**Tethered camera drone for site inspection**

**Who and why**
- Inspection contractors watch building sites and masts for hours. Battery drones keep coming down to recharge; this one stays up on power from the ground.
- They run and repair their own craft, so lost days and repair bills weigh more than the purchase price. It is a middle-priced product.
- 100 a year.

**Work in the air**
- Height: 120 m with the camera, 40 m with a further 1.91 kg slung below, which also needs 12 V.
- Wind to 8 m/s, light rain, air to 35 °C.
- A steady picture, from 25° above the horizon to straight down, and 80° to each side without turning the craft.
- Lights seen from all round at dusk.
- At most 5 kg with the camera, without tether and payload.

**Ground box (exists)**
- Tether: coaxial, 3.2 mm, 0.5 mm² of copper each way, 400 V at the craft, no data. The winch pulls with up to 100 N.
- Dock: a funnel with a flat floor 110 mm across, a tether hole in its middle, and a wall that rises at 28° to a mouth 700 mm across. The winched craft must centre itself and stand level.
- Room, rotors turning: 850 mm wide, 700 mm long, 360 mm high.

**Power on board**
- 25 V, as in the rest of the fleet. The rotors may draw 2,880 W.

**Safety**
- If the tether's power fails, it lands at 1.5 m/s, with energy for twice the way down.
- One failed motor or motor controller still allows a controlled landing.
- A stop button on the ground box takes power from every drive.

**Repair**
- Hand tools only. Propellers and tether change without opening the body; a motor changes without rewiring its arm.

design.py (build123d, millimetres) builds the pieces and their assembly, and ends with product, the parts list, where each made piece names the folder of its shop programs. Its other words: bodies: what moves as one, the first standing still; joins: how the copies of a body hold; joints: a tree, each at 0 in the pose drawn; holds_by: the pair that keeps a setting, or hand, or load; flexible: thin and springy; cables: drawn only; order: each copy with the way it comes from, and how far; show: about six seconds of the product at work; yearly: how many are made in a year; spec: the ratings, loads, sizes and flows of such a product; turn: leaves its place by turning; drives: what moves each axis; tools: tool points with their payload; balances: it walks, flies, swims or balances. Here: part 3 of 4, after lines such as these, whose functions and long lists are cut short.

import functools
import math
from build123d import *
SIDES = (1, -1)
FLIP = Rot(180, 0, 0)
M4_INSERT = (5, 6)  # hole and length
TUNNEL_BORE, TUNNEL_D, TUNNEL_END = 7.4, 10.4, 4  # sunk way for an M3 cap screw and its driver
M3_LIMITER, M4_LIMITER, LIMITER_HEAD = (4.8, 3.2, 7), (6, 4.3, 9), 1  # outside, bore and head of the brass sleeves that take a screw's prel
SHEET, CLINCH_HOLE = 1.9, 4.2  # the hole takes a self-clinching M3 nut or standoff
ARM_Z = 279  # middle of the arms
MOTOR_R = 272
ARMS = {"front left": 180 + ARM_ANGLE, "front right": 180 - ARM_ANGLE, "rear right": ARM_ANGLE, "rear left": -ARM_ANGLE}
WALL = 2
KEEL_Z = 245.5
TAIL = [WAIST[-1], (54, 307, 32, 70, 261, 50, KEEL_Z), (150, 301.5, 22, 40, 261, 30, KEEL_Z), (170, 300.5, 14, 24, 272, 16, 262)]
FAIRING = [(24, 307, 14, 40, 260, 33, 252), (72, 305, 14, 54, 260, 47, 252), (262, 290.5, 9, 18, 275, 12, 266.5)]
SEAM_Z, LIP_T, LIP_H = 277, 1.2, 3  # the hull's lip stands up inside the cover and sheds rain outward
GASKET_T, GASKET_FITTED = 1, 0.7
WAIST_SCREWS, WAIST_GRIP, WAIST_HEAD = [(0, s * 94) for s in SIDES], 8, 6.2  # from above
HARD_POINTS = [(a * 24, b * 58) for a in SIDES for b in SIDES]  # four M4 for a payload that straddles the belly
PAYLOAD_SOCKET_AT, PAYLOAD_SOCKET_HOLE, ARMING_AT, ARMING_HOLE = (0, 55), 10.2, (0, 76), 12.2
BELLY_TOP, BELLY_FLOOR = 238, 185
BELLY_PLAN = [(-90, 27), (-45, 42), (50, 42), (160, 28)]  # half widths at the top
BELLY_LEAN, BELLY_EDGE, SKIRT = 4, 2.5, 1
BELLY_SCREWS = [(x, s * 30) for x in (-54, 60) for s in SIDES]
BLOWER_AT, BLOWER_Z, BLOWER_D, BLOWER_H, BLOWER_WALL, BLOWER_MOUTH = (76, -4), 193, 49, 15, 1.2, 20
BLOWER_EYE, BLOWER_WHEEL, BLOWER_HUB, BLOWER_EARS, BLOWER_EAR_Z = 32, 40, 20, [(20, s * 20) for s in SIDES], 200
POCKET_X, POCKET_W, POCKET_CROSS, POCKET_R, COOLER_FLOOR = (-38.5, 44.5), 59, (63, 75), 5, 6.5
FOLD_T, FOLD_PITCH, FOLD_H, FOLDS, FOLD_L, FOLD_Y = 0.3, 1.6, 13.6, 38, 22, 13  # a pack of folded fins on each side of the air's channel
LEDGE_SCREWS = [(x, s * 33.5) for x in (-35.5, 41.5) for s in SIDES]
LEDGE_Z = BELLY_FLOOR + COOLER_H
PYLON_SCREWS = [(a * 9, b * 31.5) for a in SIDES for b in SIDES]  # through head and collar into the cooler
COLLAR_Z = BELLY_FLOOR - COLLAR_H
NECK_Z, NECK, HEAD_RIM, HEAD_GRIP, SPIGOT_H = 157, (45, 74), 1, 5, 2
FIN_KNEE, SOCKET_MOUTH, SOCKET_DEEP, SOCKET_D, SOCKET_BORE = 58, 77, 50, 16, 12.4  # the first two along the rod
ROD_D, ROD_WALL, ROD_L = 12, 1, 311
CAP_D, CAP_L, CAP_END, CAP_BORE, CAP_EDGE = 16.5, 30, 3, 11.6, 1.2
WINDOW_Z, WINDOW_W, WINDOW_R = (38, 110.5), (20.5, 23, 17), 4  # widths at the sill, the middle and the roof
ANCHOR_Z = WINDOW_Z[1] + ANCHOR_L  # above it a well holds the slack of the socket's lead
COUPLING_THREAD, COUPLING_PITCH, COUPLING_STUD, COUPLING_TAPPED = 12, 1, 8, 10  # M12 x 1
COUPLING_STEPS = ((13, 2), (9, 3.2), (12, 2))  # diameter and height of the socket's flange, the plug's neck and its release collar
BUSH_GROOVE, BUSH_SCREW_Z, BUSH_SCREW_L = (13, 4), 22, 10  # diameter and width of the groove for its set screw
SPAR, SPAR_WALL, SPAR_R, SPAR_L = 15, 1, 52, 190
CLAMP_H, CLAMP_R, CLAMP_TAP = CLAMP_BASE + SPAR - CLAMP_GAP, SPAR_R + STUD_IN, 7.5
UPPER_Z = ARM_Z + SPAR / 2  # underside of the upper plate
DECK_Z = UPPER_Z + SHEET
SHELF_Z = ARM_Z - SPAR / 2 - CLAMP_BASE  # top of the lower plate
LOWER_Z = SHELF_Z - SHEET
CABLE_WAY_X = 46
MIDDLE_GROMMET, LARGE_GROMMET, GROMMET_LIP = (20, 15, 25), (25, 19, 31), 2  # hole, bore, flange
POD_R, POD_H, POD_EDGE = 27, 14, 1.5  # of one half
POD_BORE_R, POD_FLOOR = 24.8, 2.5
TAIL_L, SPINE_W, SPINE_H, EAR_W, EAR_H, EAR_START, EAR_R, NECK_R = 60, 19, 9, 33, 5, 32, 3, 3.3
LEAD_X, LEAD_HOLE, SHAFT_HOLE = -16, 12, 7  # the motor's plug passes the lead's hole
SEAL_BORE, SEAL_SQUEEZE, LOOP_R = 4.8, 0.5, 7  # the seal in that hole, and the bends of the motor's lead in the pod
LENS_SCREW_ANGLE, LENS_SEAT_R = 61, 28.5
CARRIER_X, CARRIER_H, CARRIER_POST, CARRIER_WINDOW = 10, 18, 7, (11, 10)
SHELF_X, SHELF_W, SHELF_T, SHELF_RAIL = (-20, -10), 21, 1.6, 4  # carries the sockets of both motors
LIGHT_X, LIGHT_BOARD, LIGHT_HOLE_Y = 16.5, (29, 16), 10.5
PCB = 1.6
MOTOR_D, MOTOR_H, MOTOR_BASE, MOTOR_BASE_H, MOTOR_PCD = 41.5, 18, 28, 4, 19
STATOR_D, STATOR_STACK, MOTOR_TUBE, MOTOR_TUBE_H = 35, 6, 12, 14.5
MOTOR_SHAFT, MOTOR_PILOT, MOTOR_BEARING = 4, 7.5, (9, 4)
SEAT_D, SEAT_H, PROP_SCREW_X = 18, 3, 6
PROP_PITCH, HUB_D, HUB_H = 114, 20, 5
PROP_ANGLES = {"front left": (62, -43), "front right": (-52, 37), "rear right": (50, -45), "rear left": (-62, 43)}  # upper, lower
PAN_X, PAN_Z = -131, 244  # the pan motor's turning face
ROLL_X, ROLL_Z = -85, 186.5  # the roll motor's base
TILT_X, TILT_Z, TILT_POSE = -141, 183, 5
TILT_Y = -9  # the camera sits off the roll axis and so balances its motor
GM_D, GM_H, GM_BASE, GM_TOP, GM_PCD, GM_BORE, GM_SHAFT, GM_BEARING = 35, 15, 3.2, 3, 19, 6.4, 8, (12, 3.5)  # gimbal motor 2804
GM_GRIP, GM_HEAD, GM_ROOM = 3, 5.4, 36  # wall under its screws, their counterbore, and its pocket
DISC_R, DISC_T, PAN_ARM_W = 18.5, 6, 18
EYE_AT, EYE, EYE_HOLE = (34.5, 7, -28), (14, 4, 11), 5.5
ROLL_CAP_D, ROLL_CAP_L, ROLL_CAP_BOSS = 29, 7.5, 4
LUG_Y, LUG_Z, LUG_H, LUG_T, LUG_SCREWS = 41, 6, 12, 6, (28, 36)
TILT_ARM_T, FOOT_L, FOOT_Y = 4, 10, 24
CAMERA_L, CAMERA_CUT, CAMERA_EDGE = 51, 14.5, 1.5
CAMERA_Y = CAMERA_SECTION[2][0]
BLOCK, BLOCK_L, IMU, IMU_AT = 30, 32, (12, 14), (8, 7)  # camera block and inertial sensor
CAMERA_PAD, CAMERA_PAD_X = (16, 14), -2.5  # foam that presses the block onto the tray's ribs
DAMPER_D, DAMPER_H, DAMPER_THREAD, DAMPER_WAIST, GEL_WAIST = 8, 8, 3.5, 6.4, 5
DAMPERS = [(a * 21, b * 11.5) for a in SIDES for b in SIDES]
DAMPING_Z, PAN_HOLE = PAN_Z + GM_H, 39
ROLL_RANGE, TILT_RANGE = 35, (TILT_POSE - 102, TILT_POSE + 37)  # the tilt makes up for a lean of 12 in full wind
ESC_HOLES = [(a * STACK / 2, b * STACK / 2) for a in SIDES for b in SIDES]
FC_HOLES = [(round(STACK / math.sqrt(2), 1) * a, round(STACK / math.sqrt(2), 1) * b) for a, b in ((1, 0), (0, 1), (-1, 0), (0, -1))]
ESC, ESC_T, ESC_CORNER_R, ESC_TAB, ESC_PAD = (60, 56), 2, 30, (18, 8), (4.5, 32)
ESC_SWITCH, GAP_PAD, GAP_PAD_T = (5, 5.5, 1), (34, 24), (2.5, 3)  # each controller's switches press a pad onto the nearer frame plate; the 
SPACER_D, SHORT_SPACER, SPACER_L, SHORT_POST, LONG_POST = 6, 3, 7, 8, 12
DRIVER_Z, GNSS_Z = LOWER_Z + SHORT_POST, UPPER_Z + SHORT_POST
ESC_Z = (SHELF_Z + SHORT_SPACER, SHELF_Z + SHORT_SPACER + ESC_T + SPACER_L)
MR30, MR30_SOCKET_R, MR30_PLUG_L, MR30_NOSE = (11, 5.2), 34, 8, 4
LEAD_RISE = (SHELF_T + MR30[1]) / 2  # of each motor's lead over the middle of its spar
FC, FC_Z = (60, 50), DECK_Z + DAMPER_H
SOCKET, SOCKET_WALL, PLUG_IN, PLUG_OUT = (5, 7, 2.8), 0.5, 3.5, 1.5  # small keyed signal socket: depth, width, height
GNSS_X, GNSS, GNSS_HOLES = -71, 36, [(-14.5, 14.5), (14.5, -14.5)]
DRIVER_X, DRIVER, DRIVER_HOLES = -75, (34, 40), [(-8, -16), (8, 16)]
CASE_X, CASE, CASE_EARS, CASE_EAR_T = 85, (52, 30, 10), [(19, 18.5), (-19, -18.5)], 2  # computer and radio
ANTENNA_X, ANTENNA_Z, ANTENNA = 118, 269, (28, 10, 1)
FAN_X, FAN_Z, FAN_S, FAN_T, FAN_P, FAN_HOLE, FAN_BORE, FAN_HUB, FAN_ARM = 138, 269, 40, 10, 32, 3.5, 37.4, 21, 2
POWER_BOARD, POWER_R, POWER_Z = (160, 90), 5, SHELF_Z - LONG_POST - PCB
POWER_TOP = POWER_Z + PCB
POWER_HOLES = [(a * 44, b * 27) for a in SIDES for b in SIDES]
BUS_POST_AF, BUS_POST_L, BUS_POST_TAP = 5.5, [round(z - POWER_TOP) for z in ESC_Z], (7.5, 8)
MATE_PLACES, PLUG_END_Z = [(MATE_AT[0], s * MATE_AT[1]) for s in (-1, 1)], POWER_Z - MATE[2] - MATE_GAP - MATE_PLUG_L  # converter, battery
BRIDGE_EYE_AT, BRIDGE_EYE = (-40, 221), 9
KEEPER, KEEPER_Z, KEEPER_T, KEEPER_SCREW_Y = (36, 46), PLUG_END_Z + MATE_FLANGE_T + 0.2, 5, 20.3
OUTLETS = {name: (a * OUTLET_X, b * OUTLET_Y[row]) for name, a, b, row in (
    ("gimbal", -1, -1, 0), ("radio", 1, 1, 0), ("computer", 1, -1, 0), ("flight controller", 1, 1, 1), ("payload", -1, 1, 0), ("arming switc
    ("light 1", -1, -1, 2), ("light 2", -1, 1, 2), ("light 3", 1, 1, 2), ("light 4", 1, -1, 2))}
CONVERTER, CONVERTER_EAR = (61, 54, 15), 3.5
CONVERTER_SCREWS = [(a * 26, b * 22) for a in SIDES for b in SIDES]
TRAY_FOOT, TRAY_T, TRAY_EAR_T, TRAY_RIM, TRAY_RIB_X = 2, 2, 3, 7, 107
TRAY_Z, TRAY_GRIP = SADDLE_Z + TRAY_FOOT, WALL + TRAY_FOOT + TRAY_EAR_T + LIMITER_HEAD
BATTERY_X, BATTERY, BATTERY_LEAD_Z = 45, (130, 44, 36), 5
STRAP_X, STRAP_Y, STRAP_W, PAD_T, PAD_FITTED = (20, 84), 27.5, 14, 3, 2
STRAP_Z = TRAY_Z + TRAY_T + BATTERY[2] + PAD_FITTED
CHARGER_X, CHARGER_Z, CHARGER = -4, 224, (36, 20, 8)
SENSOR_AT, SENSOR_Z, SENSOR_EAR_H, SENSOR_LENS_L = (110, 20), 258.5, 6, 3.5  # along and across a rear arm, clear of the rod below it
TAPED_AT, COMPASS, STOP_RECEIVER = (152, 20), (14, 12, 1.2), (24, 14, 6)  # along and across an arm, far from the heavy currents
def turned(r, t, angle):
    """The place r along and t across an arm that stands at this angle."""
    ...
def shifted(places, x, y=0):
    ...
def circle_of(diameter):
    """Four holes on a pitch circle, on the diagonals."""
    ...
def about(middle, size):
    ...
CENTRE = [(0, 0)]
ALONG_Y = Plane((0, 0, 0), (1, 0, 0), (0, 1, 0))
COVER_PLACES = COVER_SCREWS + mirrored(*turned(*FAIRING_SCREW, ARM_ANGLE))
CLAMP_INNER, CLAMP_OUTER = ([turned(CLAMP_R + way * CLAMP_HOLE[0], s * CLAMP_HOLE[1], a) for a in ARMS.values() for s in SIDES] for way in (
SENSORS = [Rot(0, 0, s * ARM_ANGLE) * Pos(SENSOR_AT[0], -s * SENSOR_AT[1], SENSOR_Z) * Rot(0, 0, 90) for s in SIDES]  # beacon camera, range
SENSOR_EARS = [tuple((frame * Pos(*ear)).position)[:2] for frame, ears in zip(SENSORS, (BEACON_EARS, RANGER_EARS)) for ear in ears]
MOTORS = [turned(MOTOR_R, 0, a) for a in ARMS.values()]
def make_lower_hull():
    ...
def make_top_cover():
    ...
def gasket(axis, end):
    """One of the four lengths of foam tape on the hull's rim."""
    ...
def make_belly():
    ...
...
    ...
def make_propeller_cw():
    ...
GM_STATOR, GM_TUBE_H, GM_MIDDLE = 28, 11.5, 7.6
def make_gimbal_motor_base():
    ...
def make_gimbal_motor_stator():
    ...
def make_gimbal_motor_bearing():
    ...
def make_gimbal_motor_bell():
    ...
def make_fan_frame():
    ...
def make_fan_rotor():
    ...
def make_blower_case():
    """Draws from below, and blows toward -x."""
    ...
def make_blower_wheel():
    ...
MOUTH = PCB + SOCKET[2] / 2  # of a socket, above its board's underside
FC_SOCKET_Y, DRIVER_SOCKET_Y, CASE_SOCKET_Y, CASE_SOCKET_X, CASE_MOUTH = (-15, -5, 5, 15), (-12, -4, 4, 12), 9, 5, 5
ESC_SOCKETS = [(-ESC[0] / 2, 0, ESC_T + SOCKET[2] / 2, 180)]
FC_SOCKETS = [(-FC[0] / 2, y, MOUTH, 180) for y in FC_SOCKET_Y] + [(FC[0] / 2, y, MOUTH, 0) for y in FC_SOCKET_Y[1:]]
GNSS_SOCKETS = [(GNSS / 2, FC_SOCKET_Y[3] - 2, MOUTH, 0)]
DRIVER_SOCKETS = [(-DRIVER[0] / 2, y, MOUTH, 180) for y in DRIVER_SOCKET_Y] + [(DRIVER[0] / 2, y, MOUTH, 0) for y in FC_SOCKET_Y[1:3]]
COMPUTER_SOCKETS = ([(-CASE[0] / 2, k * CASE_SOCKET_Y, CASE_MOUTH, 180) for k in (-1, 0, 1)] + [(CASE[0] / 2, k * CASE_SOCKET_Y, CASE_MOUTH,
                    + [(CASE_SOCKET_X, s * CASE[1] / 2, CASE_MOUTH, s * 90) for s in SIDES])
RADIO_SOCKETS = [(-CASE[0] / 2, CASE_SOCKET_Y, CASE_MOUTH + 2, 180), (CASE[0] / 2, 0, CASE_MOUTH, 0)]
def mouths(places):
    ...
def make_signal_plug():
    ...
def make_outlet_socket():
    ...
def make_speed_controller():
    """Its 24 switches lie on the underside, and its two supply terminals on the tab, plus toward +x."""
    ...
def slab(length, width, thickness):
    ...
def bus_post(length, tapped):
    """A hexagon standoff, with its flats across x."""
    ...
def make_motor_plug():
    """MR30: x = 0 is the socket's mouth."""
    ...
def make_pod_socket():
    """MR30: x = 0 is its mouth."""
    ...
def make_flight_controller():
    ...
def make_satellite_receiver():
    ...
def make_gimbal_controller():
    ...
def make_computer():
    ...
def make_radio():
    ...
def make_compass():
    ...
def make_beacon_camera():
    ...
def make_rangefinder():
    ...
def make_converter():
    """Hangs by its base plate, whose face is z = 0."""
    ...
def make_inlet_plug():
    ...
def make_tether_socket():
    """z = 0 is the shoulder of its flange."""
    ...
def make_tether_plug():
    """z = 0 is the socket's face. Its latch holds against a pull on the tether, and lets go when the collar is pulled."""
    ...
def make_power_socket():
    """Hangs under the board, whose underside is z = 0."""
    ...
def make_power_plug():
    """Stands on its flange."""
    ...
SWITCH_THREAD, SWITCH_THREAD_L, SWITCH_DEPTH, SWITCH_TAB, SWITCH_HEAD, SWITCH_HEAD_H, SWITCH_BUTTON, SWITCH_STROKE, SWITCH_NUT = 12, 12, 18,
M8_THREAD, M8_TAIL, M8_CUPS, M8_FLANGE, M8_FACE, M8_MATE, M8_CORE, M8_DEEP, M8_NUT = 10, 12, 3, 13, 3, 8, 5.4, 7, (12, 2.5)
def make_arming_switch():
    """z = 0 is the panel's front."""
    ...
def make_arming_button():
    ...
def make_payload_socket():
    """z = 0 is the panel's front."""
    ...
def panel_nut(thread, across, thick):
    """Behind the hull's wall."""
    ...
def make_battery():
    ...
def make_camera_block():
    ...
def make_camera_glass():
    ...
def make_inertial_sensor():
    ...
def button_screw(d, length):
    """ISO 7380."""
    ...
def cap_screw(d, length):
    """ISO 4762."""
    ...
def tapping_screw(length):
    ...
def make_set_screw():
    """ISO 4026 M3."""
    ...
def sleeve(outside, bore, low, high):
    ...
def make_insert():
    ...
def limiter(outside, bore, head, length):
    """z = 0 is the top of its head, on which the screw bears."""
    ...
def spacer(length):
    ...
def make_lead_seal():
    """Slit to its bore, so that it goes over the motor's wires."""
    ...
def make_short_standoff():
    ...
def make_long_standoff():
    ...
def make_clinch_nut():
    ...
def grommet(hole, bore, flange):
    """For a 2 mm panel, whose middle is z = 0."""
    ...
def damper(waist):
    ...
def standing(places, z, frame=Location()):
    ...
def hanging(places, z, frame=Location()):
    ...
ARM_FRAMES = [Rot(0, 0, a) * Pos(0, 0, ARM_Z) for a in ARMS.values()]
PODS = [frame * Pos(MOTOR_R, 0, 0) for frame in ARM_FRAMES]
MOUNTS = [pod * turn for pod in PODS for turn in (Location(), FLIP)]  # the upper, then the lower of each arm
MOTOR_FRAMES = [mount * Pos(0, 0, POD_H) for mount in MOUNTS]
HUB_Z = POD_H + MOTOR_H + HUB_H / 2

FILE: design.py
ROTORS = [(f"{name} {level} rotor", Pos(*at, ARM_Z + way * HUB_Z) * Rot(0, 0, angle), way, way * (1 if k % 2 else -1))
          for k, (name, at) in enumerate(zip(ARMS, MOTORS)) for level, way, angle in zip(("upper", "lower"), SIDES, PROP_ANGLES[name])]  # name, hub, side of the arm, hand
SEATS = [hub * (Location() if way > 0 else FLIP) * Rot(0, 0, 90) for _, hub, way, _ in ROTORS]
X_WAY, Y_WAY = Plane.YZ.location, ALONG_Y.location  # their z points along +x, and along +y
CAMERA = Pos(TILT_X, TILT_Y, TILT_Z) * Rot(0, -TILT_POSE, 0)
PAN_MOTOR = Pos(PAN_X, 0, DAMPING_Z) * FLIP
ROLL_MOTOR = Pos(ROLL_X, 0, ROLL_Z) * X_WAY * FLIP
TILT_MOTOR = Pos(TILT_X, TILT_MOTOR_Y, TILT_Z) * Y_WAY * FLIP
GIMBAL_MOTORS = [PAN_MOTOR, ROLL_MOTOR, TILT_MOTOR]
GIMBAL_BELLS = [PAN_MOTOR, ROLL_MOTOR, CAMERA * Pos(0, CAMERA_Y + GM_H, 0) * Y_WAY * FLIP]
LUG_PLACES = [(y, ROLL_Z + LUG_Z) for y in LUG_SCREWS]
FAN = Pos(FAN_X + FAN_T, 0, FAN_Z) * X_WAY * FLIP
(WALL_X0, _, _, WALL_Y0, *_), (WALL_X1, _, _, WALL_Y1, *_) = TAIL[1:3]
WALL_SLOPE = (WALL_Y1 - WALL_Y0) / (WALL_X1 - WALL_X0)
ANTENNAS = [Plane((ANTENNA_X, s * (WALL_Y0 - WALL + WALL_SLOPE * (ANTENNA_X - WALL_X0)), ANTENNA_Z), (1, s * WALL_SLOPE, 0), (WALL_SLOPE, -s, 0)).location for s in SIDES]
MOTOR_PLUGS = [Rot(0, 0, a) * Pos(MR30_SOCKET_R, 0, z + ESC_T / 2) for a in ARMS.values() for z in reversed(ESC_Z)]
POD_SOCKETS = [mount * Pos(SHELF_X[1], 0, LEAD_RISE) for mount in MOUNTS]
ESC_FRAMES = [Pos(0, 0, ESC_Z[0]), Pos(0, 0, ESC_Z[1] + ESC_T) * FLIP]  # the upper one lies on its back, so that plus is toward +x on both
(FLOOR_R0, *_, FLOOR_Z0), (FLOOR_R1, *_, FLOOR_Z1) = FAIRING[1:]
FLOOR_SLOPE = (FLOOR_Z1 - FLOOR_Z0) / (FLOOR_R1 - WALL - FLOOR_R0)
COMPASS_FRAME, STOP_FRAME = (Rot(0, 0, ARMS[arm]) * Pos(TAPED_AT[0], -TAPED_AT[1], FLOOR_Z0 + WALL + FLOOR_SLOPE * (TAPED_AT[0] - FLOOR_R0)) * Rot(0, -math.degrees(math.atan(FLOOR_SLOPE)), 0)
                             for arm in ("rear right", "front left"))
CHARGER_FRAME = Pos(CHARGER_X, BELLY_PLAN[1][1] - WALL - (BELLY_TOP - CHARGER_Z) * math.tan(math.radians(BELLY_LEAN)), CHARGER_Z) * Rot(90 - BELLY_LEAN, 0, 0)
BLOWER, PAYLOAD_FRAME, ARMING_FRAME = Pos(*BLOWER_AT, BLOWER_Z), Pos(*PAYLOAD_SOCKET_AT, KEEL_Z) * FLIP, Pos(*ARMING_AT, KEEL_Z) * FLIP
FIN_PACKS = [Rot(0, 0, turn) * Pos((1 - FOLDS) * FOLD_PITCH / 2, FOLD_Y, BELLY_FLOOR + COOLER_FLOOR) for turn in (0, 180)]
BUSH_SCREW = Pos(0, BUSH_GROOVE[0] / 2 + BUSH_SCREW_L, BUSH_SCREW_Z) * Y_WAY
OUTLET_Z = POWER_TOP + SOCKET[0]
OUTLET_FRAMES = [Pos(*at, OUTLET_Z) * Rot(0, 0, 90) * Rot(0, -90, 0) for at in OUTLETS.values()]
DRIVER_FRAME, RADIO_FRAME, FC_FRAME, GNSS_FRAME, COMPUTER_FRAME = Pos(DRIVER_X, 0, DRIVER_Z), Pos(CASE_X, 0, SHELF_Z), Pos(0, 0, FC_Z), Pos(GNSS_X, 0, GNSS_Z), Pos(CASE_X, 0, DECK_Z)
SIGNAL_PLUGS = [(module, frame * mouth) for module, frame, places in (
    ("Speed controller-1", ESC_FRAMES[0], ESC_SOCKETS), ("Speed controller-2", ESC_FRAMES[1], ESC_SOCKETS), ("Gimbal controller-1", DRIVER_FRAME, DRIVER_SOCKETS), ("Radio-1", RADIO_FRAME, RADIO_SOCKETS),
    ("Flight controller-1", FC_FRAME, FC_SOCKETS), ("Satellite receiver-1", GNSS_FRAME, GNSS_SOCKETS), ("Computer-1", COMPUTER_FRAME, COMPUTER_SOCKETS)) for mouth in mouths(places)]
SIGNAL_PLUGS += [(f"Outlet socket-{k}", frame) for k, frame in enumerate(OUTLET_FRAMES, 1)]

if __name__ == "__main__":
    mount, base, stator, bearing, bell = make_motor_mount(), make_motor_base(), make_motor_stator(), make_motor_bearing(), make_motor_bell()
    ccw, cw, spar, clamp, rod, rod_cap = make_propeller_ccw(), make_propeller_cw(), make_spar(), make_root_clamp(), make_rod(), make_rod_cap()
    lens, carrier, light, esc, motor_plug, antenna = make_lens(), make_light_carrier(), make_light_board(), make_speed_controller(), make_motor_plug(), slab(*ANTENNA)
    gm_base, gm_stator, gm_bearing, gm_bell = make_gimbal_motor_base(), make_gimbal_motor_stator(), make_gimbal_motor_bearing(), make_gimbal_motor_bell()
    insert, short_standoff, long_standoff, clinch_nut = make_insert(), make_short_standoff(), make_long_standoff(), make_clinch_nut()
    rubber_damper, gel_damper, stack_spacer, short_spacer, payload_insert = damper(DAMPER_WAIST), damper(GEL_WAIST), spacer(SPACER_L), spacer(SHORT_SPACER), sleeve(M4_INSERT[0], 4, -M4_INSERT[1], 0)
    liner, middle_grommet, side_gasket, lead_seal, fin_pack = make_spar_liner(), grommet(*MIDDLE_GROMMET), gasket(Axis.Y, 0), make_lead_seal(), make_fin_pack()
    power_socket, power_plug, signal_plug, strap, pad = make_power_socket(), make_power_plug(), make_signal_plug(), make_battery_strap(), make_battery_pad()

    outlet_socket, pod_socket, short_post, long_post = make_outlet_socket(), make_pod_socket(), *map(bus_post, BUS_POST_L, BUS_POST_TAP)
    short_limiter, tray_limiter, pylon_limiter = limiter(*M3_LIMITER, TUNNEL_END), limiter(*M3_LIMITER, TRAY_GRIP), limiter(*M4_LIMITER, HEAD_GRIP + LIMITER_HEAD)
    assembly = Compound(children=[
        Location() * make_lower_hull(),  # Lower hull-1
        Location() * make_top_cover(),  # Top cover-1
        *[Rot(0, 0, turn) * Pos(0, 0, SEAM_Z - GASKET_FITTED) * side_gasket for turn in (0, 180)],  # Side gasket
        Pos(0, 0, SEAM_Z - GASKET_FITTED) * gasket(Axis.X, 0),  # Nose gasket-1
        Pos(0, 0, SEAM_Z - GASKET_FITTED) * gasket(Axis.X, -1),  # Tail gasket-1
        *[p * insert for p in hanging(COVER_PLACES, SEAM_Z)],  # Cover insert
        *[p * cap_screw(3, 8) for p in hanging(COVER_PLACES, SEAM_Z - TUNNEL_END)],  # Cover screw
        *[p * cap_screw(3, 12) for p in standing(WAIST_SCREWS, SEAM_Z + WAIST_GRIP)],  # Waist screw
        *[p * insert for p in hanging(BELLY_SCREWS, BELLY_TOP) + standing(shifted(DAMPERS, PAN_X), DAMPING_Z - DAMPER_H) + standing(WAIST_SCREWS, SEAM_Z)],  # Hull insert
        *[p * payload_insert for p in hanging(HARD_POINTS, KEEL_Z)],  # Payload insert
        PAYLOAD_FRAME * make_payload_socket(),  # Payload socket-1
        PAYLOAD_FRAME * panel_nut(M8_THREAD, *M8_NUT),  # Payload socket nut-1
        ARMING_FRAME * make_arming_switch(),  # Arming switch-1
        ARMING_FRAME * make_arming_button(),  # Arming button-1
        ARMING_FRAME * panel_nut(SWITCH_THREAD, *SWITCH_NUT),  # Arming switch nut-1
        Pos(0, 0, LOWER_Z) * make_lower_plate(),  # Lower plate-1
        Pos(0, 0, UPPER_Z) * make_upper_plate(),  # Upper plate-1
        *[p * short_standoff for p in standing(DRIVER_POSTS, LOWER_Z) + standing(GNSS_POSTS, UPPER_Z)],  # Short standoff
        *[p * long_standoff for p in hanging(POWER_HOLES, SHELF_Z)],  # Long standoff
        *[p * clinch_nut for p in hanging(CASE_HOLES + ESC_HOLES, LOWER_Z) + hanging(CASE_HOLES + FC_HOLES, UPPER_Z)],  # Clinch nut
        *[p * middle_grommet for p in standing(SUPPLY_WAYS, LOWER_Z + SHEET / 2)],  # Middle grommet
        Pos(-CABLE_WAY_X, 0, UPPER_Z + SHEET / 2) * grommet(*LARGE_GROMMET),  # Large grommet-1
        *[Rot(0, 0, a) * Pos(CLAMP_R, 0, SHELF_Z) * clamp for a in ARMS.values()],  # Root clamp
        *[p * button_screw(3, 8) for p in hanging(CLAMP_INNER, LOWER_Z) + standing(CLAMP_INNER + CLAMP_OUTER, DECK_Z)],  # Clamp screw
        *[p * short_limiter for p in hanging(CLAMP_OUTER, LOWER_Z - TUNNEL_END)],  # Hull limiter
        *[p * cap_screw(3, 12) for p in hanging(CLAMP_OUTER, LOWER_Z - TUNNEL_END)],  # Hull screw
        *[frame * Pos(SPAR_R, 0, 0) * spar for frame in ARM_FRAMES],  # Spar
        *[frame * end * liner for frame in ARM_FRAMES for end in (Pos(SPAR_R, 0, 0) * X_WAY * FLIP, Pos(SPAR_R + SPAR_L, 0, 0) * X_WAY)],  # Spar liner
        *[p * mount for p in MOUNTS],  # Motor mount
        *[p * button_screw(3, 10) for m in MOUNTS for p in standing(EAR_CLEAR, EAR_H, m)],  # Mount screw
        *[p * Pos(LEAD_X, 0, POD_H) * lead_seal for p in MOUNTS],  # Lead seal
        *[p * base for p in MOTOR_FRAMES],  # Motor base
        *[p * stator for p in MOTOR_FRAMES],  # Motor stator
        *[p * Pos(0, 0, z) * bearing for p in MOTOR_FRAMES for z in (1, MOTOR_TUBE_H - MOTOR_BEARING[1])],  # Motor bearing
        *[seat * Pos(0, 0, -HUB_H / 2 - MOTOR_H) * bell for seat in SEATS],  # Motor bell
        *[p * button_screw(3, 6) for m in MOUNTS for p in hanging(circle_of(MOTOR_PCD), POD_H - POD_FLOOR, m)],  # Motor screw
        *[hub * ccw for _, hub, _, hand in ROTORS if hand > 0],  # Propeller CCW
        *[hub * cw for _, hub, _, hand in ROTORS if hand < 0],  # Propeller CW
        *[seat * Pos(s * PROP_SCREW_X, 0, HUB_H / 2) * button_screw(3, 8) for seat in SEATS for s in SIDES],  # Propeller screw
        *[pod * lens for pod in PODS],  # Lens
        *[pod * carrier for pod in PODS],  # Light carrier
        *[p * pod_socket for p in POD_SOCKETS],  # Pod socket
        *[p * motor_plug for p in POD_SOCKETS],  # Pod plug
        *[pod * X_WAY * Pos(0, 0, LIGHT_X) * light for pod in PODS],  # Light board
        *[pod * X_WAY * Pos(s * LIGHT_HOLE_Y, 0, LIGHT_X + PCB) * tapping_screw(6.5) for pod in PODS for s in SIDES],  # Light screw
        *[pod * plane.location * Pos(0, 0, LENS_SEAT_R) * tapping_screw(9.5) for pod in PODS for plane in LENS_SCREW_PLANES],  # Lens screw
        Pos(0, 0, POWER_Z) * make_power_board(),  # Power board-1
        *[p * button_screw(3, 6) for p in hanging(POWER_HOLES, POWER_Z)],  # Power board screw
        *[p * outlet_socket for p in OUTLET_FRAMES],  # Outlet socket
        *[p * short_post for p in standing(ESC_PADS[:2], POWER_TOP)],  # Short bus post
        *[p * long_post for p in standing(ESC_PADS[2:], POWER_TOP)],  # Long bus post
        *[p * button_screw(3, 8) for p in hanging(ESC_PADS, POWER_Z) + standing(ESC_PADS[:2], ESC_Z[0] + ESC_T) + standing(ESC_PADS[2:], ESC_Z[1] + ESC_T)],  # Bus screw
        *[p * power_socket for p in standing(MATE_PLACES, POWER_Z)],  # Power socket
        *[p * power_plug for p in standing(MATE_PLACES, PLUG_END_Z)],  # Power plug
        Pos(0, 0, KEEPER_Z) * make_plug_keeper(),  # Plug keeper-1
        *[p * tapping_screw(9.5) for p in standing(KEEPER_SCREWS, KEEPER_Z + KEEPER_T)],  # Keeper screw
        *[p * esc for p in ESC_FRAMES],  # Speed controller
        *[p * motor_plug for p in MOTOR_PLUGS],  # Motor plug
        Pos(0, 0, SHELF_Z) * slab(*GAP_PAD, GAP_PAD_T[0]),  # Lower gap pad-1
        Pos(0, 0, UPPER_Z) * FLIP * slab(*GAP_PAD, GAP_PAD_T[1]),  # Upper gap pad-1
        *[p * short_spacer for p in standing(ESC_HOLES, SHELF_Z)],  # Short spacer
        *[p * stack_spacer for p in standing(ESC_HOLES, ESC_Z[0] + ESC_T)],  # Spacer
        *[p * button_screw(3, 20) for p in standing(ESC_HOLES, ESC_Z[1] + ESC_T)],  # Stack screw
        DRIVER_FRAME * make_gimbal_controller(),  # Gimbal controller-1
        GNSS_FRAME * make_satellite_receiver(),  # Satellite receiver-1
        COMPASS_FRAME * make_compass(),  # Compass-1
        STOP_FRAME * slab(*STOP_RECEIVER),  # Stop receiver-1
        *[p * button_screw(3, 6) for p in standing(DRIVER_POSTS, DRIVER_Z + PCB) + standing(GNSS_POSTS, GNSS_Z + PCB)],  # Module screw
        RADIO_FRAME * make_radio(),  # Radio-1
        COMPUTER_FRAME * make_computer(),  # Computer-1
        *[p * button_screw(3, 6) for z in (SHELF_Z, DECK_Z) for p in standing(CASE_HOLES, z + CASE_EAR_T)],  # Case screw
        *[p * antenna for p in ANTENNAS],  # Antenna
        FC_FRAME * make_flight_controller(),  # Flight controller-1
        *[p * signal_plug for _, p in SIGNAL_PLUGS],  # Signal plug
        *[p * gel_damper for p in standing(FC_HOLES, DECK_Z)],  # Gel damper
        *[p * rubber_damper for p in standing(shifted(DAMPERS, PAN_X), DAMPING_Z - DAMPER_H)],  # Damper
        *[p * button_screw(3, 5) for p in standing(FC_HOLES, FC_Z + PCB)],  # Controller screw
        *[p * button_screw(3, 6) for p in standing(shifted(DAMPERS, PAN_X), DAMPING_Z + GM_GRIP)],  # Damper screw
        FAN * make_fan_frame(),  # Fan frame-1
        FAN * make_fan_rotor(),  # Fan rotor-1
        Pos(PAN_X, 0, DAMPING_Z) * make_damping_plate(),  # Damping plate-1
        *[p * gm_base for p in GIMBAL_MOTORS],  # Gimbal motor base
        *[p * gm_stator for p in GIMBAL_MOTORS],  # Gimbal motor stator
        *[p * Pos(0, 0, z) * gm_bearing for p in GIMBAL_MOTORS for z in (1, GM_TUBE_H - GM_BEARING[1])],  # Gimbal motor bearing
        *[p * gm_bell for p in GIMBAL_BELLS],  # Gimbal motor bell
        *[p * button_screw(2.5, 6) for m in GIMBAL_MOTORS for p in hanging(GM_HOLES, -GM_GRIP, m)],  # Base screw
        *[p * button_screw(2.5, 6) for m in GIMBAL_BELLS for p in standing(GM_HOLES, GM_H + GM_GRIP, m)],  # Bell screw
        Pos(PAN_X, 0, PAN_Z) * make_pan_arm(),  # Pan arm-1
        Pos(PAN_X + RING_X[1], 0, ROLL_Z) * X_WAY * make_roll_cap(),  # Roll cap-1
        Pos(PAN_X + RING_X[1] + ROLL_CAP_BOSS + 1.5, 0, ROLL_Z) * X_WAY * tapping_screw(6.5),  # Roll cap screw-1
        Pos(ROLL_FACE_X, 0, ROLL_Z) * make_roll_bracket(),  # Roll bracket-1
        Pos(TILT_X, 0, TILT_Z) * make_tilt_arm(),  # Tilt arm-1
        *[p * insert for p in standing(LUG_PLACES, ROLL_FACE_X - GM_GRIP, X_WAY)],  # Tilt arm insert
        *[p * button_screw(3, 10) for p in standing(LUG_PLACES, ROLL_FACE_X - GM_GRIP + LUG_T, X_WAY)],  # Tilt arm screw
        CAMERA * make_camera_tray(),  # Camera tray-1
        CAMERA * make_camera_lid(),  # Camera lid-1
        CAMERA * Pos(CAMERA_PAD_X, -BLOCK / 2 - PAD_FITTED, 0) * Y_WAY * make_camera_pad(),  # Camera pad-1
        CAMERA * make_camera_block(),  # Camera block-1
        CAMERA * make_camera_glass(),  # Camera glass-1
        CAMERA * Pos(CAMERA_L / 2 - WALL, *IMU_AT) * Rot(0, -90, 0) * make_inertial_sensor(),  # Inertial sensor-1
        *[p * tapping_screw(9.5) for p in standing(CAMERA_PLACES, GM_GRIP, CAMERA * Y_WAY)],  # Camera screw
        Location() * make_belly(),  # Belly-1
        *[p * short_limiter for p in hanging(BELLY_SCREWS, BELLY_TOP - TUNNEL_END)],  # Belly limiter
        *[p * cap_screw(3, 8) for p in hanging(BELLY_SCREWS, BELLY_TOP - TUNNEL_END)],  # Belly screw
        Pos(0, 0, BELLY_FLOOR) * make_cooler(),  # Cooler-1
        *[p * fin_pack for p in FIN_PACKS],  # Fin pack
        Pos(0, 0, BELLY_FLOOR) * make_converter(),  # Converter-1
        *[p * button_screw(3, 8) for p in hanging(CONVERTER_SCREWS, BELLY_FLOOR - CONVERTER_EAR)],  # Converter screw
        BLOWER * make_blower_case(),  # Blower case-1
        BLOWER * make_blower_wheel(),  # Blower wheel-1
        *[p * tapping_screw(6.5) for p in standing(shifted(BLOWER_EARS, *BLOWER_AT), BLOWER_EAR_Z + CASE_EAR_T)],  # Blower screw
        CHARGER_FRAME * slab(*CHARGER),  # Charger-1
        Pos(0, 0, TRAY_Z) * make_battery_tray(),  # Battery tray-1
        *[p * tray_limiter for p in standing(LEDGE_SCREWS, LEDGE_Z + TRAY_GRIP)],  # Tray limiter
        *[p * cap_screw(3, 14) for p in standing(LEDGE_SCREWS, LEDGE_Z + TRAY_GRIP)],  # Tray screw
        Pos(BATTERY_X, 0, TRAY_Z + TRAY_T) * make_battery(),  # Battery-1
        *[Pos(x, 0, STRAP_Z) * strap for x in STRAP_X],  # Battery strap
        *[Pos(x, 0, STRAP_Z - PAD_T) * pad for x in STRAP_X],  # Battery pad
        *[p * insert for p in standing(STRAP_PLACES, STRAP_Z)],  # Tray insert
        *[p * button_screw(3, 6) for p in standing(STRAP_PLACES, STRAP_Z + SHEET)],  # Strap screw
        SENSORS[0] * make_beacon_camera(),  # Beacon camera-1
        SENSORS[1] * make_rangefinder(),  # Rangefinder-1
        *[p * tapping_screw(6.5) for p in standing(SENSOR_EARS, SENSOR_Z + SENSOR_EAR_H + CASE_EAR_T)],  # Sensor screw
        Pos(0, 0, COLLAR_Z) * make_collar(),  # Collar-1
        Location() * make_pylon(),  # Pylon-1
        *[p * pylon_limiter for p in hanging(PYLON_SCREWS, COLLAR_Z - HEAD_GRIP - LIMITER_HEAD)],  # Pylon limiter
        *[p * cap_screw(4, 30) for p in hanging(PYLON_SCREWS, COLLAR_Z - HEAD_GRIP - LIMITER_HEAD)],  # Pylon screw
        *[rod_place(a, SOCKET_MOUTH - SOCKET_DEEP) * rod for a in ARMS.values()],  # Rod
        *[rod_place(a, SOCKET_MOUTH - SOCKET_DEEP + ROD_L + CAP_END - CAP_L) * rod_cap for a in ARMS.values()],  # Rod cap
        Pos(0, 0, ANCHOR_Z) * make_tether_anchor(),  # Tether anchor-1
        Pos(0, 0, WINDOW_Z[1]) * make_tether_socket(),  # Tether socket-1
        Pos(0, 0, WINDOW_Z[1] - COUPLING_STEPS[0][1]) * make_tether_plug(),  # Tether plug-1
        Pos(0, 0, BELLY_FLOOR - CONVERTER[2]) * make_inlet_plug(),  # Inlet plug-1
        Pos(0, 0, WINDOW_Z[0]) * make_guide_bush(),  # Guide bush-1
        BUSH_SCREW * insert,  # Pylon insert-1
        BUSH_SCREW * make_set_screw(),  # Bush screw-1
    ])


# ---------------------------------------------------------------- the product
ABOVE, BELOW, AFT, FORE, FAR, NEAR = [0, 0, 1], [0, 0, -1], [1, 0, 0], [-1, 0, 0], [0, 1, 0], [0, -1, 0]


def copies(piece, count, first=1):
    return [f"{piece}-{first + k}" for k in range(count)]


def nth(piece, k, count=1):
    """The k-th set of so many copies, counted from 0."""
    return copies(piece, count, k * count + 1)


def spot(frame, x=0, y=0, z=0):
    return [round(v, 2) for v in (frame * Pos(x, y, z)).position]


def way(frame, x=0, y=0, z=1):
    return [round(v, 4) for v in (frame * Pos(x, y, z)).position - frame.position]


def put(names, side=None, travel=40):
    step = {"put": [names] if isinstance(names, str) else names}
    return {**step, "from": side, "travel": travel} if side else step


def group(name, *steps):
    return {"group": name, "steps": list(steps)}


def made(name, material, finish, **more):
    return {name: {"folder": name.lower().replace(" ", "_"), "material": material, "finish": finish, **more}}


def unit(name, material, finish, grams, threads=None):
    return {"bought": name, "material": material, "finish": finish, "grams": grams, **({"threads": threads} if threads else {})}


def thread(places, d, low, high, male=False, pitch=None):
    return [{"male": male, "d": d, "pitch": pitch or {2.5: 0.45, 3: 0.5}[d], "from": [x, y, low], "to": [x, y, high]} for x, y in places]


def cable(d, finish, *points):
    """Each point is a place and a direction, after the body's name if that isn't the airframe."""
    return {"d": d, "finish": finish, "through": [[body[0] if body else "airframe", list(at), list(along)] for *body, at, along in points]}


def twin(colours, apart, *points):
    """Two wires side by side, which lie that way apart."""
    return [cable(WIRE, f"{colour} plastic", *[(*body, [v + s * u * WIRE / 2 for v, u in zip(at, apart)], along) for *body, at, along in points]) for s, colour in zip(SIDES, colours)]


def motor_unit(k):
    return nth("Motor base", k) + nth("Motor stator", k) + nth("Motor bearing", k, 2) + nth("Motor bell", k)


def gimbal_unit(k):
    return nth("Gimbal motor base", k) + nth("Gimbal motor stator", k) + nth("Gimbal motor bearing", k, 2) + nth("Gimbal motor bell", k)


def plug_in(module, *which):
    """The plugs of all a module's sockets, or of these among them, counted from 0."""
    own = [(k, mouth) for k, (name, mouth) in enumerate(SIGNAL_PLUGS, 1) if name == module]
    return [{"put": [f"Signal plug-{k}"], "path": [way(mouth, PLUG_IN + 2.5, 0, 0), [0, 0, 40]]} for k, mouth in [own[i] for i in which] or own]


def arm_steps(k):
    """One arm is built aside: a motor on each half of its pod, and between them the light and the motors' connectors."""
    pod, outward = PODS[k], way(PODS[k], 1, 0, 0)
    return [*[group(f"half {m}", put(nth("Motor mount", m)), put(nth("Lead seal", m), way(MOUNTS[m], z=-1)), put(motor_unit(m), way(MOUNTS[m])), put(nth("Motor screw", m, 4), way(MOUNTS[m], z=-1)))
              for m in (2 * k, 2 * k + 1)],
            group(f"light {k}", put(nth("Light carrier", k)), put(nth("Light board", k), outward), put(nth("Light screw", k, 2), outward), put(nth("Lens", k), outward),
                  *[put(name, way(pod * plane.location)) for name, plane in zip(nth("Lens screw", k, 2), LENS_SCREW_PLANES)],
                  *[step for m in (2 * k, 2 * k + 1) for step in (put(nth("Pod socket", m), way(MOUNTS[m])), {"put": nth("Pod plug", m), "path": [way(pod, 6, 0, 0), way(MOUNTS[m], z=40)]})]),
            group(f"spar {k}", put(nth("Spar", k)), put(nth("Spar liner", 2 * k), way(pod, -1, 0, 0)), put(nth("Spar liner", 2 * k + 1), outward)),
            group(f"arm {k}", put(f"@half {2 * k + 1}"), put(f"@spar {k}", ABOVE), put(f"@light {k}", ABOVE), put(f"@half {2 * k}", ABOVE),
                  put(nth("Mount screw", 2 * k, 2), ABOVE), put(nth("Mount screw", 2 * k + 1, 2), BELOW))]


def route(frame, *points):
    """Places and directions that are given in a frame of their own."""
    return [(spot(frame, *at), way(frame, *along)) for at, along in points]


def outlet(name, rise=4):
    """Up out of one of the power board's outlets."""
    return [((*OUTLETS[name], z), ABOVE) for z in (OUTLET_Z, OUTLET_Z + rise)]


def arm_cables(k):
    """Two three-core motor leads and the light's two wires run through each spar; in the pod, each motor's own flat lead loops to its plug."""
    arm, pod, side, leads = ARM_FRAMES[k], PODS[k], 1 if k % 2 else -1, []
    for s, z in zip(SIDES, reversed(ESC_Z)):
        leads.append(cable(MOTOR_LEAD, "black rubber", *route(arm, ((MR30_SOCKET_R + MR30_PLUG_L, 0, z + ESC_T / 2 - ARM_Z), AFT), *[((r, 0, s * LEAD_RISE), AFT) for r in (SPAR_R + 2, MOTOR_R + SHELF_X[0])])))
        tail, level = SHELF_X[1] + MR30_PLUG_L, POD_H - LOOP_R
        loop = [((tail, 0, LEAD_RISE), AFT), ((tail + LOOP_R, LOOP_R, LEAD_RISE + 0.6), (0, 1, 0.1)), ((tail, 2 * LOOP_R, level - 1.6), (-1, 0, 0.1)), ((LEAD_X + LOOP_R, 2 * LOOP_R, level - 0.8), (-1, 0, 0.1)),
                ((LEAD_X, LOOP_R, level), NEAR), ((LEAD_X, 0, POD_H), ABOVE), ((LEAD_X, 0, POD_H + STATOR_Z - COIL_H / 2), ABOVE)]
        leads.append(cable(FLAT_LEAD, "red rubber", *route(pod, *[[(x, -side * y, s * z) for x, y, z in point] for point in loop])))
    run = [((64, 25, 0), (-1, -0.45, 0)), ((50, 18.5, 0), (-1, -0.6, 0)), ((45, 10.5, 0), NEAR), ((SPAR_R - 1, 4.6, 0), AFT), ((SPAR_R + SPAR_L, 4.6, 0), AFT),
           ((MOTOR_R - 19, 7.5, 2.4), AFT), ((MOTOR_R - 3, 7.5, 2.4), AFT), ((MOTOR_R + CARRIER_X + 2, 0, 1), AFT), ((MOTOR_R + LIGHT_X, 0, 1), AFT)]
    return leads + twin(("red", "yellow"), ABOVE, *outlet(f"light {k + 1}"), *route(arm, *[[(r, side * t, z) for r, t, z in point] for point in run]))


NYLON, ALUMINIUM, BLACK, ANODISED, BLUE = "PA12", "aluminium 6061-T6", "#161a17", "black anodised", "#0a5fc4"
MOTOR = "brushless outrunner motor 3506, 450 KV, 22.2 V, 360 W, shaft 4"
GIMBAL_MOTOR = "brushless gimbal motor 2804 with hollow shaft and angle sensor, 12 V, 0.04 N m"
FAN_NAME, BLOWER_NAME = "axial fan 40 x 40 x 10 with brushless motor, 5 V, 11 m3/h", "radial blower 50 x 50 x 15 with brushless motor, sealed, 24 V, 3 W, 9 m3/h, 200 Pa"
CAMERA_NAME, MATE_NAME = "HD daylight camera block 30 x 30 with lens, 5 V, 1.5 W", "keyed, blind-mate, two 7 mm contacts with 3 mm of wipe and four signal pins, 70 A, 150 A peak"
SWITCH_NAME, M8_NAME = "panel push button 12 mm, latching, flush, 2 A", "circular connector M8 A, 4 pins, panel, front mount, 30 V, 3 A"
GASKETS = ["Side gasket-1", "Side gasket-2", "Nose gasket-1", "Tail gasket-1"]
PROPELLERS = [f"Propeller {'CCW' if hand > 0 else 'CW'}-{sum(r[3] == hand for r in ROTORS[:k + 1])}" for k, (*_, hand) in enumerate(ROTORS)]
WIRE, THIN, FLAT_LEAD, MOTOR_LEAD, HEAVY = 1.2, 2.5, 2.3, 3.6, 5  # thin wires, jacketed leads of several cores, a motor's own three wires of 18 AWG side by side, motor leads, and supply leads of 10 AWG
SUPPLY, SIGNAL, PHASES = ("red", "black"), ("white", "black"), ("black", "#4a3e44")  # supply and return; data and its supply; a gimbal motor's phases and its sensor
FC_LEAD_Z, DRIVER_LEAD_Z, GNSS_LEAD_Z = FC_Z + MOUTH, DRIVER_Z + MOUTH, GNSS_Z + MOUTH
RADIO_LEAD_Z, COMPUTER_LEAD_Z = SHELF_Z + CASE_MOUTH, DECK_Z + CASE_MOUTH
(FC_FRONT, FC_REAR), (CASE_FRONT, CASE_REAR), (DRIVER_FRONT, DRIVER_REAR) = about(0, FC[0]), about(CASE_X, CASE[0]), about(DRIVER_X, DRIVER[0])
EYE_X, EYE_Z = PAN_X + EYE_AT[0], PAN_Z + EYE_AT[2]
BATTERY_FRONT, BATTERY_Z, (BRIDGE_X, BRIDGE_Z) = BATTERY_X - BATTERY[0] / 2, TRAY_Z + TRAY_T, BRIDGE_EYE_AT
SLACK = [((*turned(6.3, 0, 90 * k), ANCHOR_Z + 2 + 1.1 * k), (*turned(0, 1, 90 * k), 0.11)) for k in range(1, 8)]  # one and a half turns in the pylon's well
TILT_LEAD = turned(GM_D / 2, 0, 50)


def through_pan(x, y):
    """Down the pan motor's hollow shaft."""
    return [((PAN_X + x, y, DAMPING_Z + 4), BELOW), ("pan link", (PAN_X + x, y, PAN_Z - DISC_T - 1), BELOW)]


def to_camera(x, z):
    """From the pan arm's eye in a slack loop, and in through the tilt motor's hollow shaft."""
    return [(body, (u + x, v, w + z), along) for body, (u, v, w), along in (
        ("pan link", (EYE_X, EYE_AT[1], EYE_Z - WIRE), FAR), ("pan link", (EYE_X, 26, EYE_Z + 6), (-0.1, 1, 0.3)), ("pan link", (EYE_X - 12, 48, EYE_Z + 3), (-1, 0.5, -0.8)),
        ("roll link", (TILT_X + 11, TILT_MOTOR_Y + 19, TILT_Z + 8), (-1, -0.4, -0.9)), ("roll link", (TILT_X, TILT_MOTOR_Y + TILT_ARM_T, TILT_Z), NEAR))]


product = {
    "name": "Tethered coaxial camera drone with docking pylon",
    "yearly": 100,
    "balances": True,
    "pieces": {
        **{k: v for name in ("Lower hull", "Top cover", "Belly", "Pan arm", "Tilt arm", "Camera tray", "Camera lid") for k, v in made(name, NYLON, f"{BLACK} paint").items()},
        **{k: v for name in ("Battery tray", "Plug keeper", "Light carrier", "Spar liner", "Damping plate") for k, v in made(name, NYLON, "dark grey plastic").items()},

        **made("Pylon", "ASA", f"{BLACK} paint"), **made("Roll bracket", NYLON, f"{BLUE} paint"), **made("Roll cap", NYLON, f"{BLUE} paint"), **made("Lens", "resin", "clear"),
        **made("Cooler", ALUMINIUM, ANODISED), **made("Fin pack", "aluminium 3003-H14", ANODISED), **made("Collar", ALUMINIUM, f"{BLUE} anodised"), **made("Motor mount", ALUMINIUM, ANODISED), **made("Root clamp", ALUMINIUM, "aluminium"),
        **made("Spar", ALUMINIUM, "aluminium"), **made("Rod", "aluminium 7075-T6", ANODISED), **made("Tether anchor", ALUMINIUM, "aluminium"),
        **made("Lower plate", ALUMINIUM, "aluminium"), **made("Upper plate", ALUMINIUM, "aluminium"), **made("Battery strap", ALUMINIUM, "aluminium"),
        **made("Battery pad", "foam", "dark grey foam"), **made("Camera pad", "foam", "dark grey foam"), **made("Rod cap", "rubber EPDM", "black rubber"), **made("Guide bush", "PA6", "black plastic"),
        **made("Power board", "FR4", "black plastic"), **made("Light board", "FR4", "black plastic"),
        "Motor base": unit(MOTOR, "aluminium 7075", ANODISED, 7, thread(circle_of(MOTOR_PCD), 3, 0, MOTOR_BASE_H)),
        "Motor stator": unit(MOTOR, "copper on silicon steel", "copper", 29),
        "Motor bearing": unit(MOTOR, "steel", "steel", 1),
        "Motor bell": unit(MOTOR, "aluminium and steel", ANODISED, 24, thread([(s * PROP_SCREW_X, 0) for s in SIDES], 3, MOTOR_H, MOTOR_H - SEAT_H)),
        "Propeller CCW": unit("carbon propeller 12 x 4.5, counterclockwise, two M3 at 12", "carbon epoxy", "#232b27 plastic", 14),
        "Propeller CW": unit("carbon propeller 12 x 4.5, clockwise, two M3 at 12", "carbon epoxy", "#232b27 plastic", 14),
        "Gimbal motor base": unit(GIMBAL_MOTOR, "aluminium", ANODISED, 8, thread(GM_HOLES, 2.5, 0, GM_BASE)),
        "Gimbal motor stator": unit(GIMBAL_MOTOR, "copper on silicon steel", "copper", 13),
        "Gimbal motor bearing": unit(GIMBAL_MOTOR, "steel", "steel", 1),
        "Gimbal motor bell": unit(GIMBAL_MOTOR, "aluminium and steel", ANODISED, 17, thread(GM_HOLES, 2.5, GM_H, GM_H - GM_TOP)),
        "Fan frame": unit(FAN_NAME, "pbt, glass-filled", "black plastic", 9.9),
        "Fan rotor": unit(FAN_NAME, "pbt, glass-filled", "dark grey plastic", 6.8),
        "Blower case": unit(BLOWER_NAME, "pbt, glass-filled", "black plastic", 17),
        "Blower wheel": unit(BLOWER_NAME, "pbt, glass-filled", "dark grey plastic", 10),
        "Speed controller": unit("four-channel brushless speed controller, coated, 35 V, 4 x 30 A, M3 supply terminals, MR30 sockets", "FR4", "#1c2430 plastic", 28),
        **{f"{name} gap pad": unit(f"insulating thermal gap pad 34 x 24 x {thick}, 5 W/m K", "silicone", "grey rubber", round(2.4 * thick, 1)) for name, thick in zip(("Lower", "Upper"), GAP_PAD_T)},
        "Flight controller": unit("flight controller with gyros and barometer, eight outputs, 5 V, 2 W", "FR4", "#1d5a34 plastic", 24),
        "Satellite receiver": unit("satellite receiver, 5 V, 0.3 W", "FR4", "#b9a77c plastic", 16),
        "Compass": unit("adhesive three-axis compass board, coated, 5 V, 0.02 W", "FR4", "#1c3f8a plastic", 1),
        "Stop receiver": unit("adhesive sealed stop receiver 868 MHz with a relay contact, 12 V, 0.3 W", "ABS", "red plastic", 4),
        "Arming switch": unit(SWITCH_NAME, "stainless steel 304", "stainless steel", 5, thread(CENTRE, SWITCH_THREAD, 0, -SWITCH_THREAD_L, True, 0.75)),
        "Arming button": unit(SWITCH_NAME, "stainless steel 304", "stainless steel", 0.8),
        "Arming switch nut": unit(SWITCH_NAME, "nickel brass", "nickel", 1.1, thread(CENTRE, SWITCH_THREAD, -WALL, -WALL - SWITCH_NUT[1], pitch=0.75)),
        "Payload socket": unit(M8_NAME, "brass, nickel plated", "nickel", 6.3, thread(CENTRE, M8_THREAD, -M8_TAIL, 0, True, 0.75)),
        "Payload socket nut": unit(M8_NAME, "brass, nickel plated", "nickel", 1, thread(CENTRE, M8_THREAD, -WALL - M8_NUT[1], -WALL, pitch=0.75)),
        "Gimbal controller": unit("three-axis brushless gimbal controller, 12 V, 3 x 1.5 A", "FR4", "#1d5a34 plastic", 8),
        "Computer": unit("video encoding computer in a finned case, 5 V, 5 W", "aluminium", "aluminium", 34),
        "Radio": unit("mesh radio 2.4 and 5 GHz, 12 V, 4 W", "aluminium", "grey anodised", 36),
        "Antenna": unit("adhesive flat antenna 2.4 and 5 GHz", "FR4", "black plastic", 1),
        "Beacon camera": unit("infrared beacon camera, 5 V, 0.7 W", "ABS", "black plastic", 9),
        "Rangefinder": unit("laser rangefinder, 5 V, 0.4 W", "ABS", "black plastic", 6),
        "Converter": unit("isolated tether converter 400 V to 25 V, 3000 W, potted, IP67, with reinforced insulation, input fuse, thermal cut-out, enable input and keyed inlet", "aluminium", "dark grey paint", 190),
        "Battery": unit("lithium polymer pack 22.2 V, 3 Ah, 45 C, with fuse, protection switch with enable input, balancer, thermistor and charge lead", "lithium cells", "#30343c plastic", 450),
        "Charger": unit("adhesive potted constant-current, constant-voltage charger for six lithium cells, 25 V to 24.6 V, 2 A, with thermistor input and end-of-charge cut-off", "aluminium", "grey anodised", 14),
        "Camera block": unit(CAMERA_NAME, "aluminium", ANODISED, 62),
        "Camera glass": unit(CAMERA_NAME, "glass", "clear", 1),
        "Inertial sensor": unit("adhesive six-axis inertial sensor board, 3.3 V", "FR4", "#1c3f8a plastic", 1),
        "Power socket": unit(f"power board socket, {MATE_NAME}", "PA6 and brass", "yellow plastic", 10),
        "Power plug": unit(f"power cable plug with a flange, {MATE_NAME}", "PA6 and brass", "yellow plastic", 11),
        **{f"{name} plug": unit("MR30 three-pole cable plug, keyed, 30 A peak", "PA6 and brass", "yellow plastic", 1.2) for name in ("Motor", "Pod")},
        "Pod socket": unit("MR30 three-pole cable socket, keyed, 30 A peak", "PA6 and brass", "yellow plastic", 1.2),
        "Signal plug": unit("keyed crimp plug, 1.25 pitch, 1 A a pole", "PA6 and brass", "white plastic", 0.15),
        "Outlet socket": unit("keyed upright board socket, 1.25 pitch, 1 A a pole", "PA6 and brass", "white plastic", 0.2),
        "Tether plug": unit("keyed two-pole push-pull plug, insulating shell, IP67, 630 V, 10 A, potted on the tether's aramid braid, latch holds 250 N", "PEEK and brass", "black plastic", 3),
        "Tether socket": unit("keyed two-pole push-pull socket M12 x 1, insulating shell, IP67, 630 V, 10 A", "PEEK and brass", "black plastic", 4, thread(CENTRE, COUPLING_THREAD, 0, COUPLING_STUD, True, COUPLING_PITCH)),
        "Inlet plug": unit("keyed two-pole cable plug, IP67, 630 V, 12 A", "PA6 and brass", "black plastic", 6),
        **{name: unit(f"{kind} 8 x 8, M3 stud and tapped hole{rate}", material, finish, 0.9, thread(CENTRE, 3, 0, -DAMPER_THREAD, True) + thread(CENTRE, 3, DAMPER_H, DAMPER_H - DAMPER_THREAD - 0.5))
           for name, kind, rate, material, finish in (("Damper", "soft silicone rubber vibration damper", ", 6 N/mm", "silicone", "black rubber"),  # these keep the rotors' shaking from the gimbal
                                                      ("Gel damper", "silicone gel vibration damper", ", 0.35 N/mm", "silicone", "blue rubber"))},  # on four of these the flight controller rings at 37 Hz, a third of the rotors' speed
        **{name: unit(f"aluminium round spacer M3 x {length}, plain, outside 6", "aluminium", "aluminium", grams) for name, length, grams in (("Short spacer", SHORT_SPACER, 0.16), ("Spacer", SPACER_L, 0.38))},
        **{f"{name} bus post": unit(f"hexagon standoff M3 x {length}, female-female, 5.5 across flats, brass", "brass", "brass", grams, thread(CENTRE, 3, 0, tapped) + thread(CENTRE, 3, length, length - tapped))
           for name, length, tapped, grams in zip(("Short", "Long"), BUS_POST_L, BUS_POST_TAP, (2.64, 4.6))},
        **{f"{name} limiter": unit(f"headed, knurled compression limiter for M{d}, {length} long", "brass", "brass", grams)
           for name, d, length, grams in (("Hull", 3, TUNNEL_END, 0.5), ("Belly", 3, TUNNEL_END, 0.5), ("Tray", 3, TRAY_GRIP, 0.85), ("Pylon", 4, HEAD_GRIP + LIMITER_HEAD, 1))},
        **{f"{name} gasket": unit("adhesive closed-cell foam sealing tape 2 x 1", "foam", "black foam", grams) for name, grams in (("Side", 0.15), ("Nose", 0.2), ("Tail", 0.2))},
        "Lead seal": unit("slit rubber lead seal for a 12 mm hole", "rubber EPDM", "black rubber", 0.3),
        "Short standoff": {"bought": f"STANDOFF M3x{SHORT_POST}"}, "Long standoff": {"bought": f"STANDOFF M3x{LONG_POST}"}, "Clinch nut": {"bought": "CLINCH M3"},
        **{f"{name} grommet": {**unit(f"rubber grommet for a {hole} mm hole, {hole} x {bore}, 2 mm panel", "rubber", "black rubber", grams), "flexible": True}
           for name, (hole, bore, _), grams in (("Middle", MIDDLE_GROMMET, 1.99), ("Large", LARGE_GROMMET, 2.99))},
        **{f"{name} insert": {"bought": "INSERT M3x4"} for name in ("Cover", "Hull", "Tilt arm", "Tray", "Pylon")}, "Payload insert": {"bought": "INSERT M4x6"},
        # Each screw that goes into a metal thread is bought with a locking patch, which its name doesn't say
        **{f"{name} screw": {"bought": size, "finish": "blackened steel"} for size, names in {
            "ISO7380 M2.5x6": ["Base", "Bell"], "ISO7380 M3x5": ["Controller"], "ISO7380 M3x6": ["Motor", "Damper", "Power board", "Module", "Case", "Strap"],
            "ISO7380 M3x8": ["Clamp", "Propeller", "Converter", "Bus"], "ISO7380 M3x10": ["Mount", "Tilt arm"], "ISO7380 M3x20": ["Stack"], "ISO4026 M3x10": ["Bush"],
            "ISO4762 M3x8": ["Cover", "Belly"], "ISO4762 M3x12": ["Hull", "Waist"], "ISO4762 M3x14": ["Tray"], "ISO4762 M4x30": ["Pylon"],
            "TAPPING 2.2x6.5": ["Light", "Roll cap", "Sensor", "Blower"], "TAPPING 2.2x9.5": ["Lens", "Camera", "Keeper"]}.items() for name in names},
    },
    "bodies": {
        "airframe": ["Lower hull-1"],
        **{name: [*nth("Motor bell", k), PROPELLERS[k], *nth("Propeller screw", k, 2)] for k, (name, *_) in enumerate(ROTORS)},
        "pan link": ["Pan arm-1", "Gimbal motor bell-1", *nth("Bell screw", 0, 4), *gimbal_unit(1)[:-1], *nth("Base screw", 1, 4), "Roll cap-1", "Roll cap screw-1"],
        "roll link": ["Roll bracket-1", "Gimbal motor bell-2", *nth("Bell screw", 1, 4), "Tilt arm-1", *copies("Tilt arm insert", 2), *copies("Tilt arm screw", 2), *gimbal_unit(2)[:-1], *nth("Base screw", 2, 4)],
        "camera": ["Camera tray-1", "Gimbal motor bell-3", *nth("Bell screw", 2, 4), "Camera lid-1", "Camera pad-1", "Camera block-1", "Camera glass-1", "Inertial sensor-1", *copies("Camera screw", 4)],
        "fan": ["Fan rotor-1"],
        "blower": ["Blower wheel-1"],
        "arming button": ["Arming button-1"],
    },
    "joins": [
        # Inserts and limiters are melted in and hold by their knurls; nuts and standoffs are clinched
        *[[name, piece, "press"] for kind, count, piece in (
            ("Cover insert", 7, "Top cover-1"), ("Hull insert", 10, "Lower hull-1"), ("Payload insert", 4, "Lower hull-1"), ("Tilt arm insert", 2, "Tilt arm-1"), ("Tray insert", 4, "Battery tray-1"),
            ("Pylon insert", 1, "Pylon-1"), ("Hull limiter", 8, "Lower hull-1"), ("Belly limiter", 4, "Belly-1"), ("Tray limiter", 4, "Battery tray-1"), ("Pylon limiter", 4, "Pylon-1")) for name in copies(kind, count)],
        *[[name, "Lower plate-1", "press"] for name in copies("Short standoff", 2) + copies("Long standoff", 4) + copies("Clinch nut", 6)],
        *[[name, "Upper plate-1", "press"] for name in copies("Short standoff", 2, 3) + copies("Clinch nut", 6, 7)],
        *[[name, f"Spar-{k + 1}", "glue"] for k in range(4) for name in nth("Spar liner", k, 2)], *[[name, f"Light carrier-{k + 1}", "glue"] for k in range(4) for name in nth("Pod socket", k, 2)],
        *[[f"Lead seal-{k}", f"Motor mount-{k}", "press"] for k in range(1, 9)],
        *[[f"Rod-{k}", "Pylon-1", "glue"] for k in range(1, 5)], *[[f"Rod cap-{k}", f"Rod-{k}", "press"] for k in range(1, 5)], ["Tether anchor-1", "Pylon-1", "glue"],
        *[[name, "Cooler-1", "glue"] for name in copies("Fin pack", 2)],  # with a thin film of conducting epoxy
        *[[name, "Power board-1", "solder"] for name in copies("Power socket", 2) + copies("Outlet socket", len(OUTLETS))],
        # Gaskets, antennas, pads, charger, stop receiver and small sensors stick by adhesive tape
        *[[name, "Lower hull-1", "glue"] for name in GASKETS + copies("Antenna", 2) + ["Compass-1", "Stop receiver-1"]], *[[f"Battery pad-{k}", f"Battery strap-{k}", "glue"] for k in (1, 2)],
        ["Camera pad-1", "Camera lid-1", "glue"], ["Inertial sensor-1", "Camera tray-1", "glue"], ["Charger-1", "Belly-1", "glue"],
        ["Lower gap pad-1", "Lower plate-1", "glue"], ["Upper gap pad-1", "Upper plate-1", "glue"],
        # Plugs hold by their sprung contacts, and the tether's, the inlet's and the signal plugs by a latch too; all come out by hand
        *[[f"Power plug-{k}", f"Power socket-{k}", "press"] for k in (1, 2)], ["Tether plug-1", "Tether socket-1", "press"], ["Inlet plug-1", "Converter-1", "press"],
        *[[f"Motor plug-{k + 1}", f"Speed controller-{2 - k % 2}", "press"] for k in range(8)], *[[f"Pod plug-{k}", f"Pod socket-{k}", "press"] for k in range(1, 9)],
        *[[f"Signal plug-{k}", module, "press"] for k, (module, _) in enumerate(SIGNAL_PLUGS, 1)],
    ],
    "joints": [
        *[{"name": name, "type": "hinge", "on": "airframe", "moves": name, "at": spot(hub), "axis": [0, 0, hand]} for name, hub, _, hand in ROTORS],
        {"name": "pan", "type": "hinge", "on": "airframe", "moves": "pan link", "at": [PAN_X, 0, PAN_Z], "axis": ABOVE, "range": [-90, 90]},
        {"name": "roll", "type": "hinge", "on": "pan link", "moves": "roll link", "at": [ROLL_FACE_X, 0, ROLL_Z], "axis": AFT, "range": [-ROLL_RANGE, ROLL_RANGE]},
        {"name": "tilt", "type": "hinge", "on": "roll link", "moves": "camera", "at": [TILT_X, TILT_Y + CAMERA_Y, TILT_Z], "axis": FAR, "range": list(TILT_RANGE)},
        {"name": "fan", "type": "hinge", "on": "airframe", "moves": "fan", "at": spot(FAN), "axis": AFT},
        {"name": "blower", "type": "hinge", "on": "airframe", "moves": "blower", "at": spot(BLOWER), "axis": ABOVE},
        {"name": "arming", "type": "slide", "on": "airframe", "moves": "arming button", "at": spot(ARMING_FRAME), "axis": ABOVE, "range": [0, SWITCH_STROKE], "holds_by": ["Arming switch-1", "Arming button-1"]},
    ],
    "drives": [
        *[{"joint": name, "by": [*nth("Motor stator", k), *nth("Motor bell", k)], "rated": 0.25, "peak": 0.33, "speed": 60000} for k, (name, *_) in enumerate(ROTORS)],
        *[{"joint": name, "by": [*nth("Gimbal motor stator", k), *nth("Gimbal motor bell", k)], "rated": 0.04, "peak": 0.08, "speed": speed} for k, (name, speed) in enumerate((("pan", 90), ("roll", 100), ("tilt", 100)))],
        {"joint": "fan", "by": ["Fan frame-1", "Fan rotor-1"], "rated": 0.0005, "peak": 0.001, "speed": 36000},
        {"joint": "blower", "by": ["Blower case-1", "Blower wheel-1"], "rated": 0.002, "peak": 0.004, "speed": 39000},
    ],
    "tools": [{"on": "Lower hull-1", "at": [0, 0, KEEL_Z], "payload_kg": 1.91}],
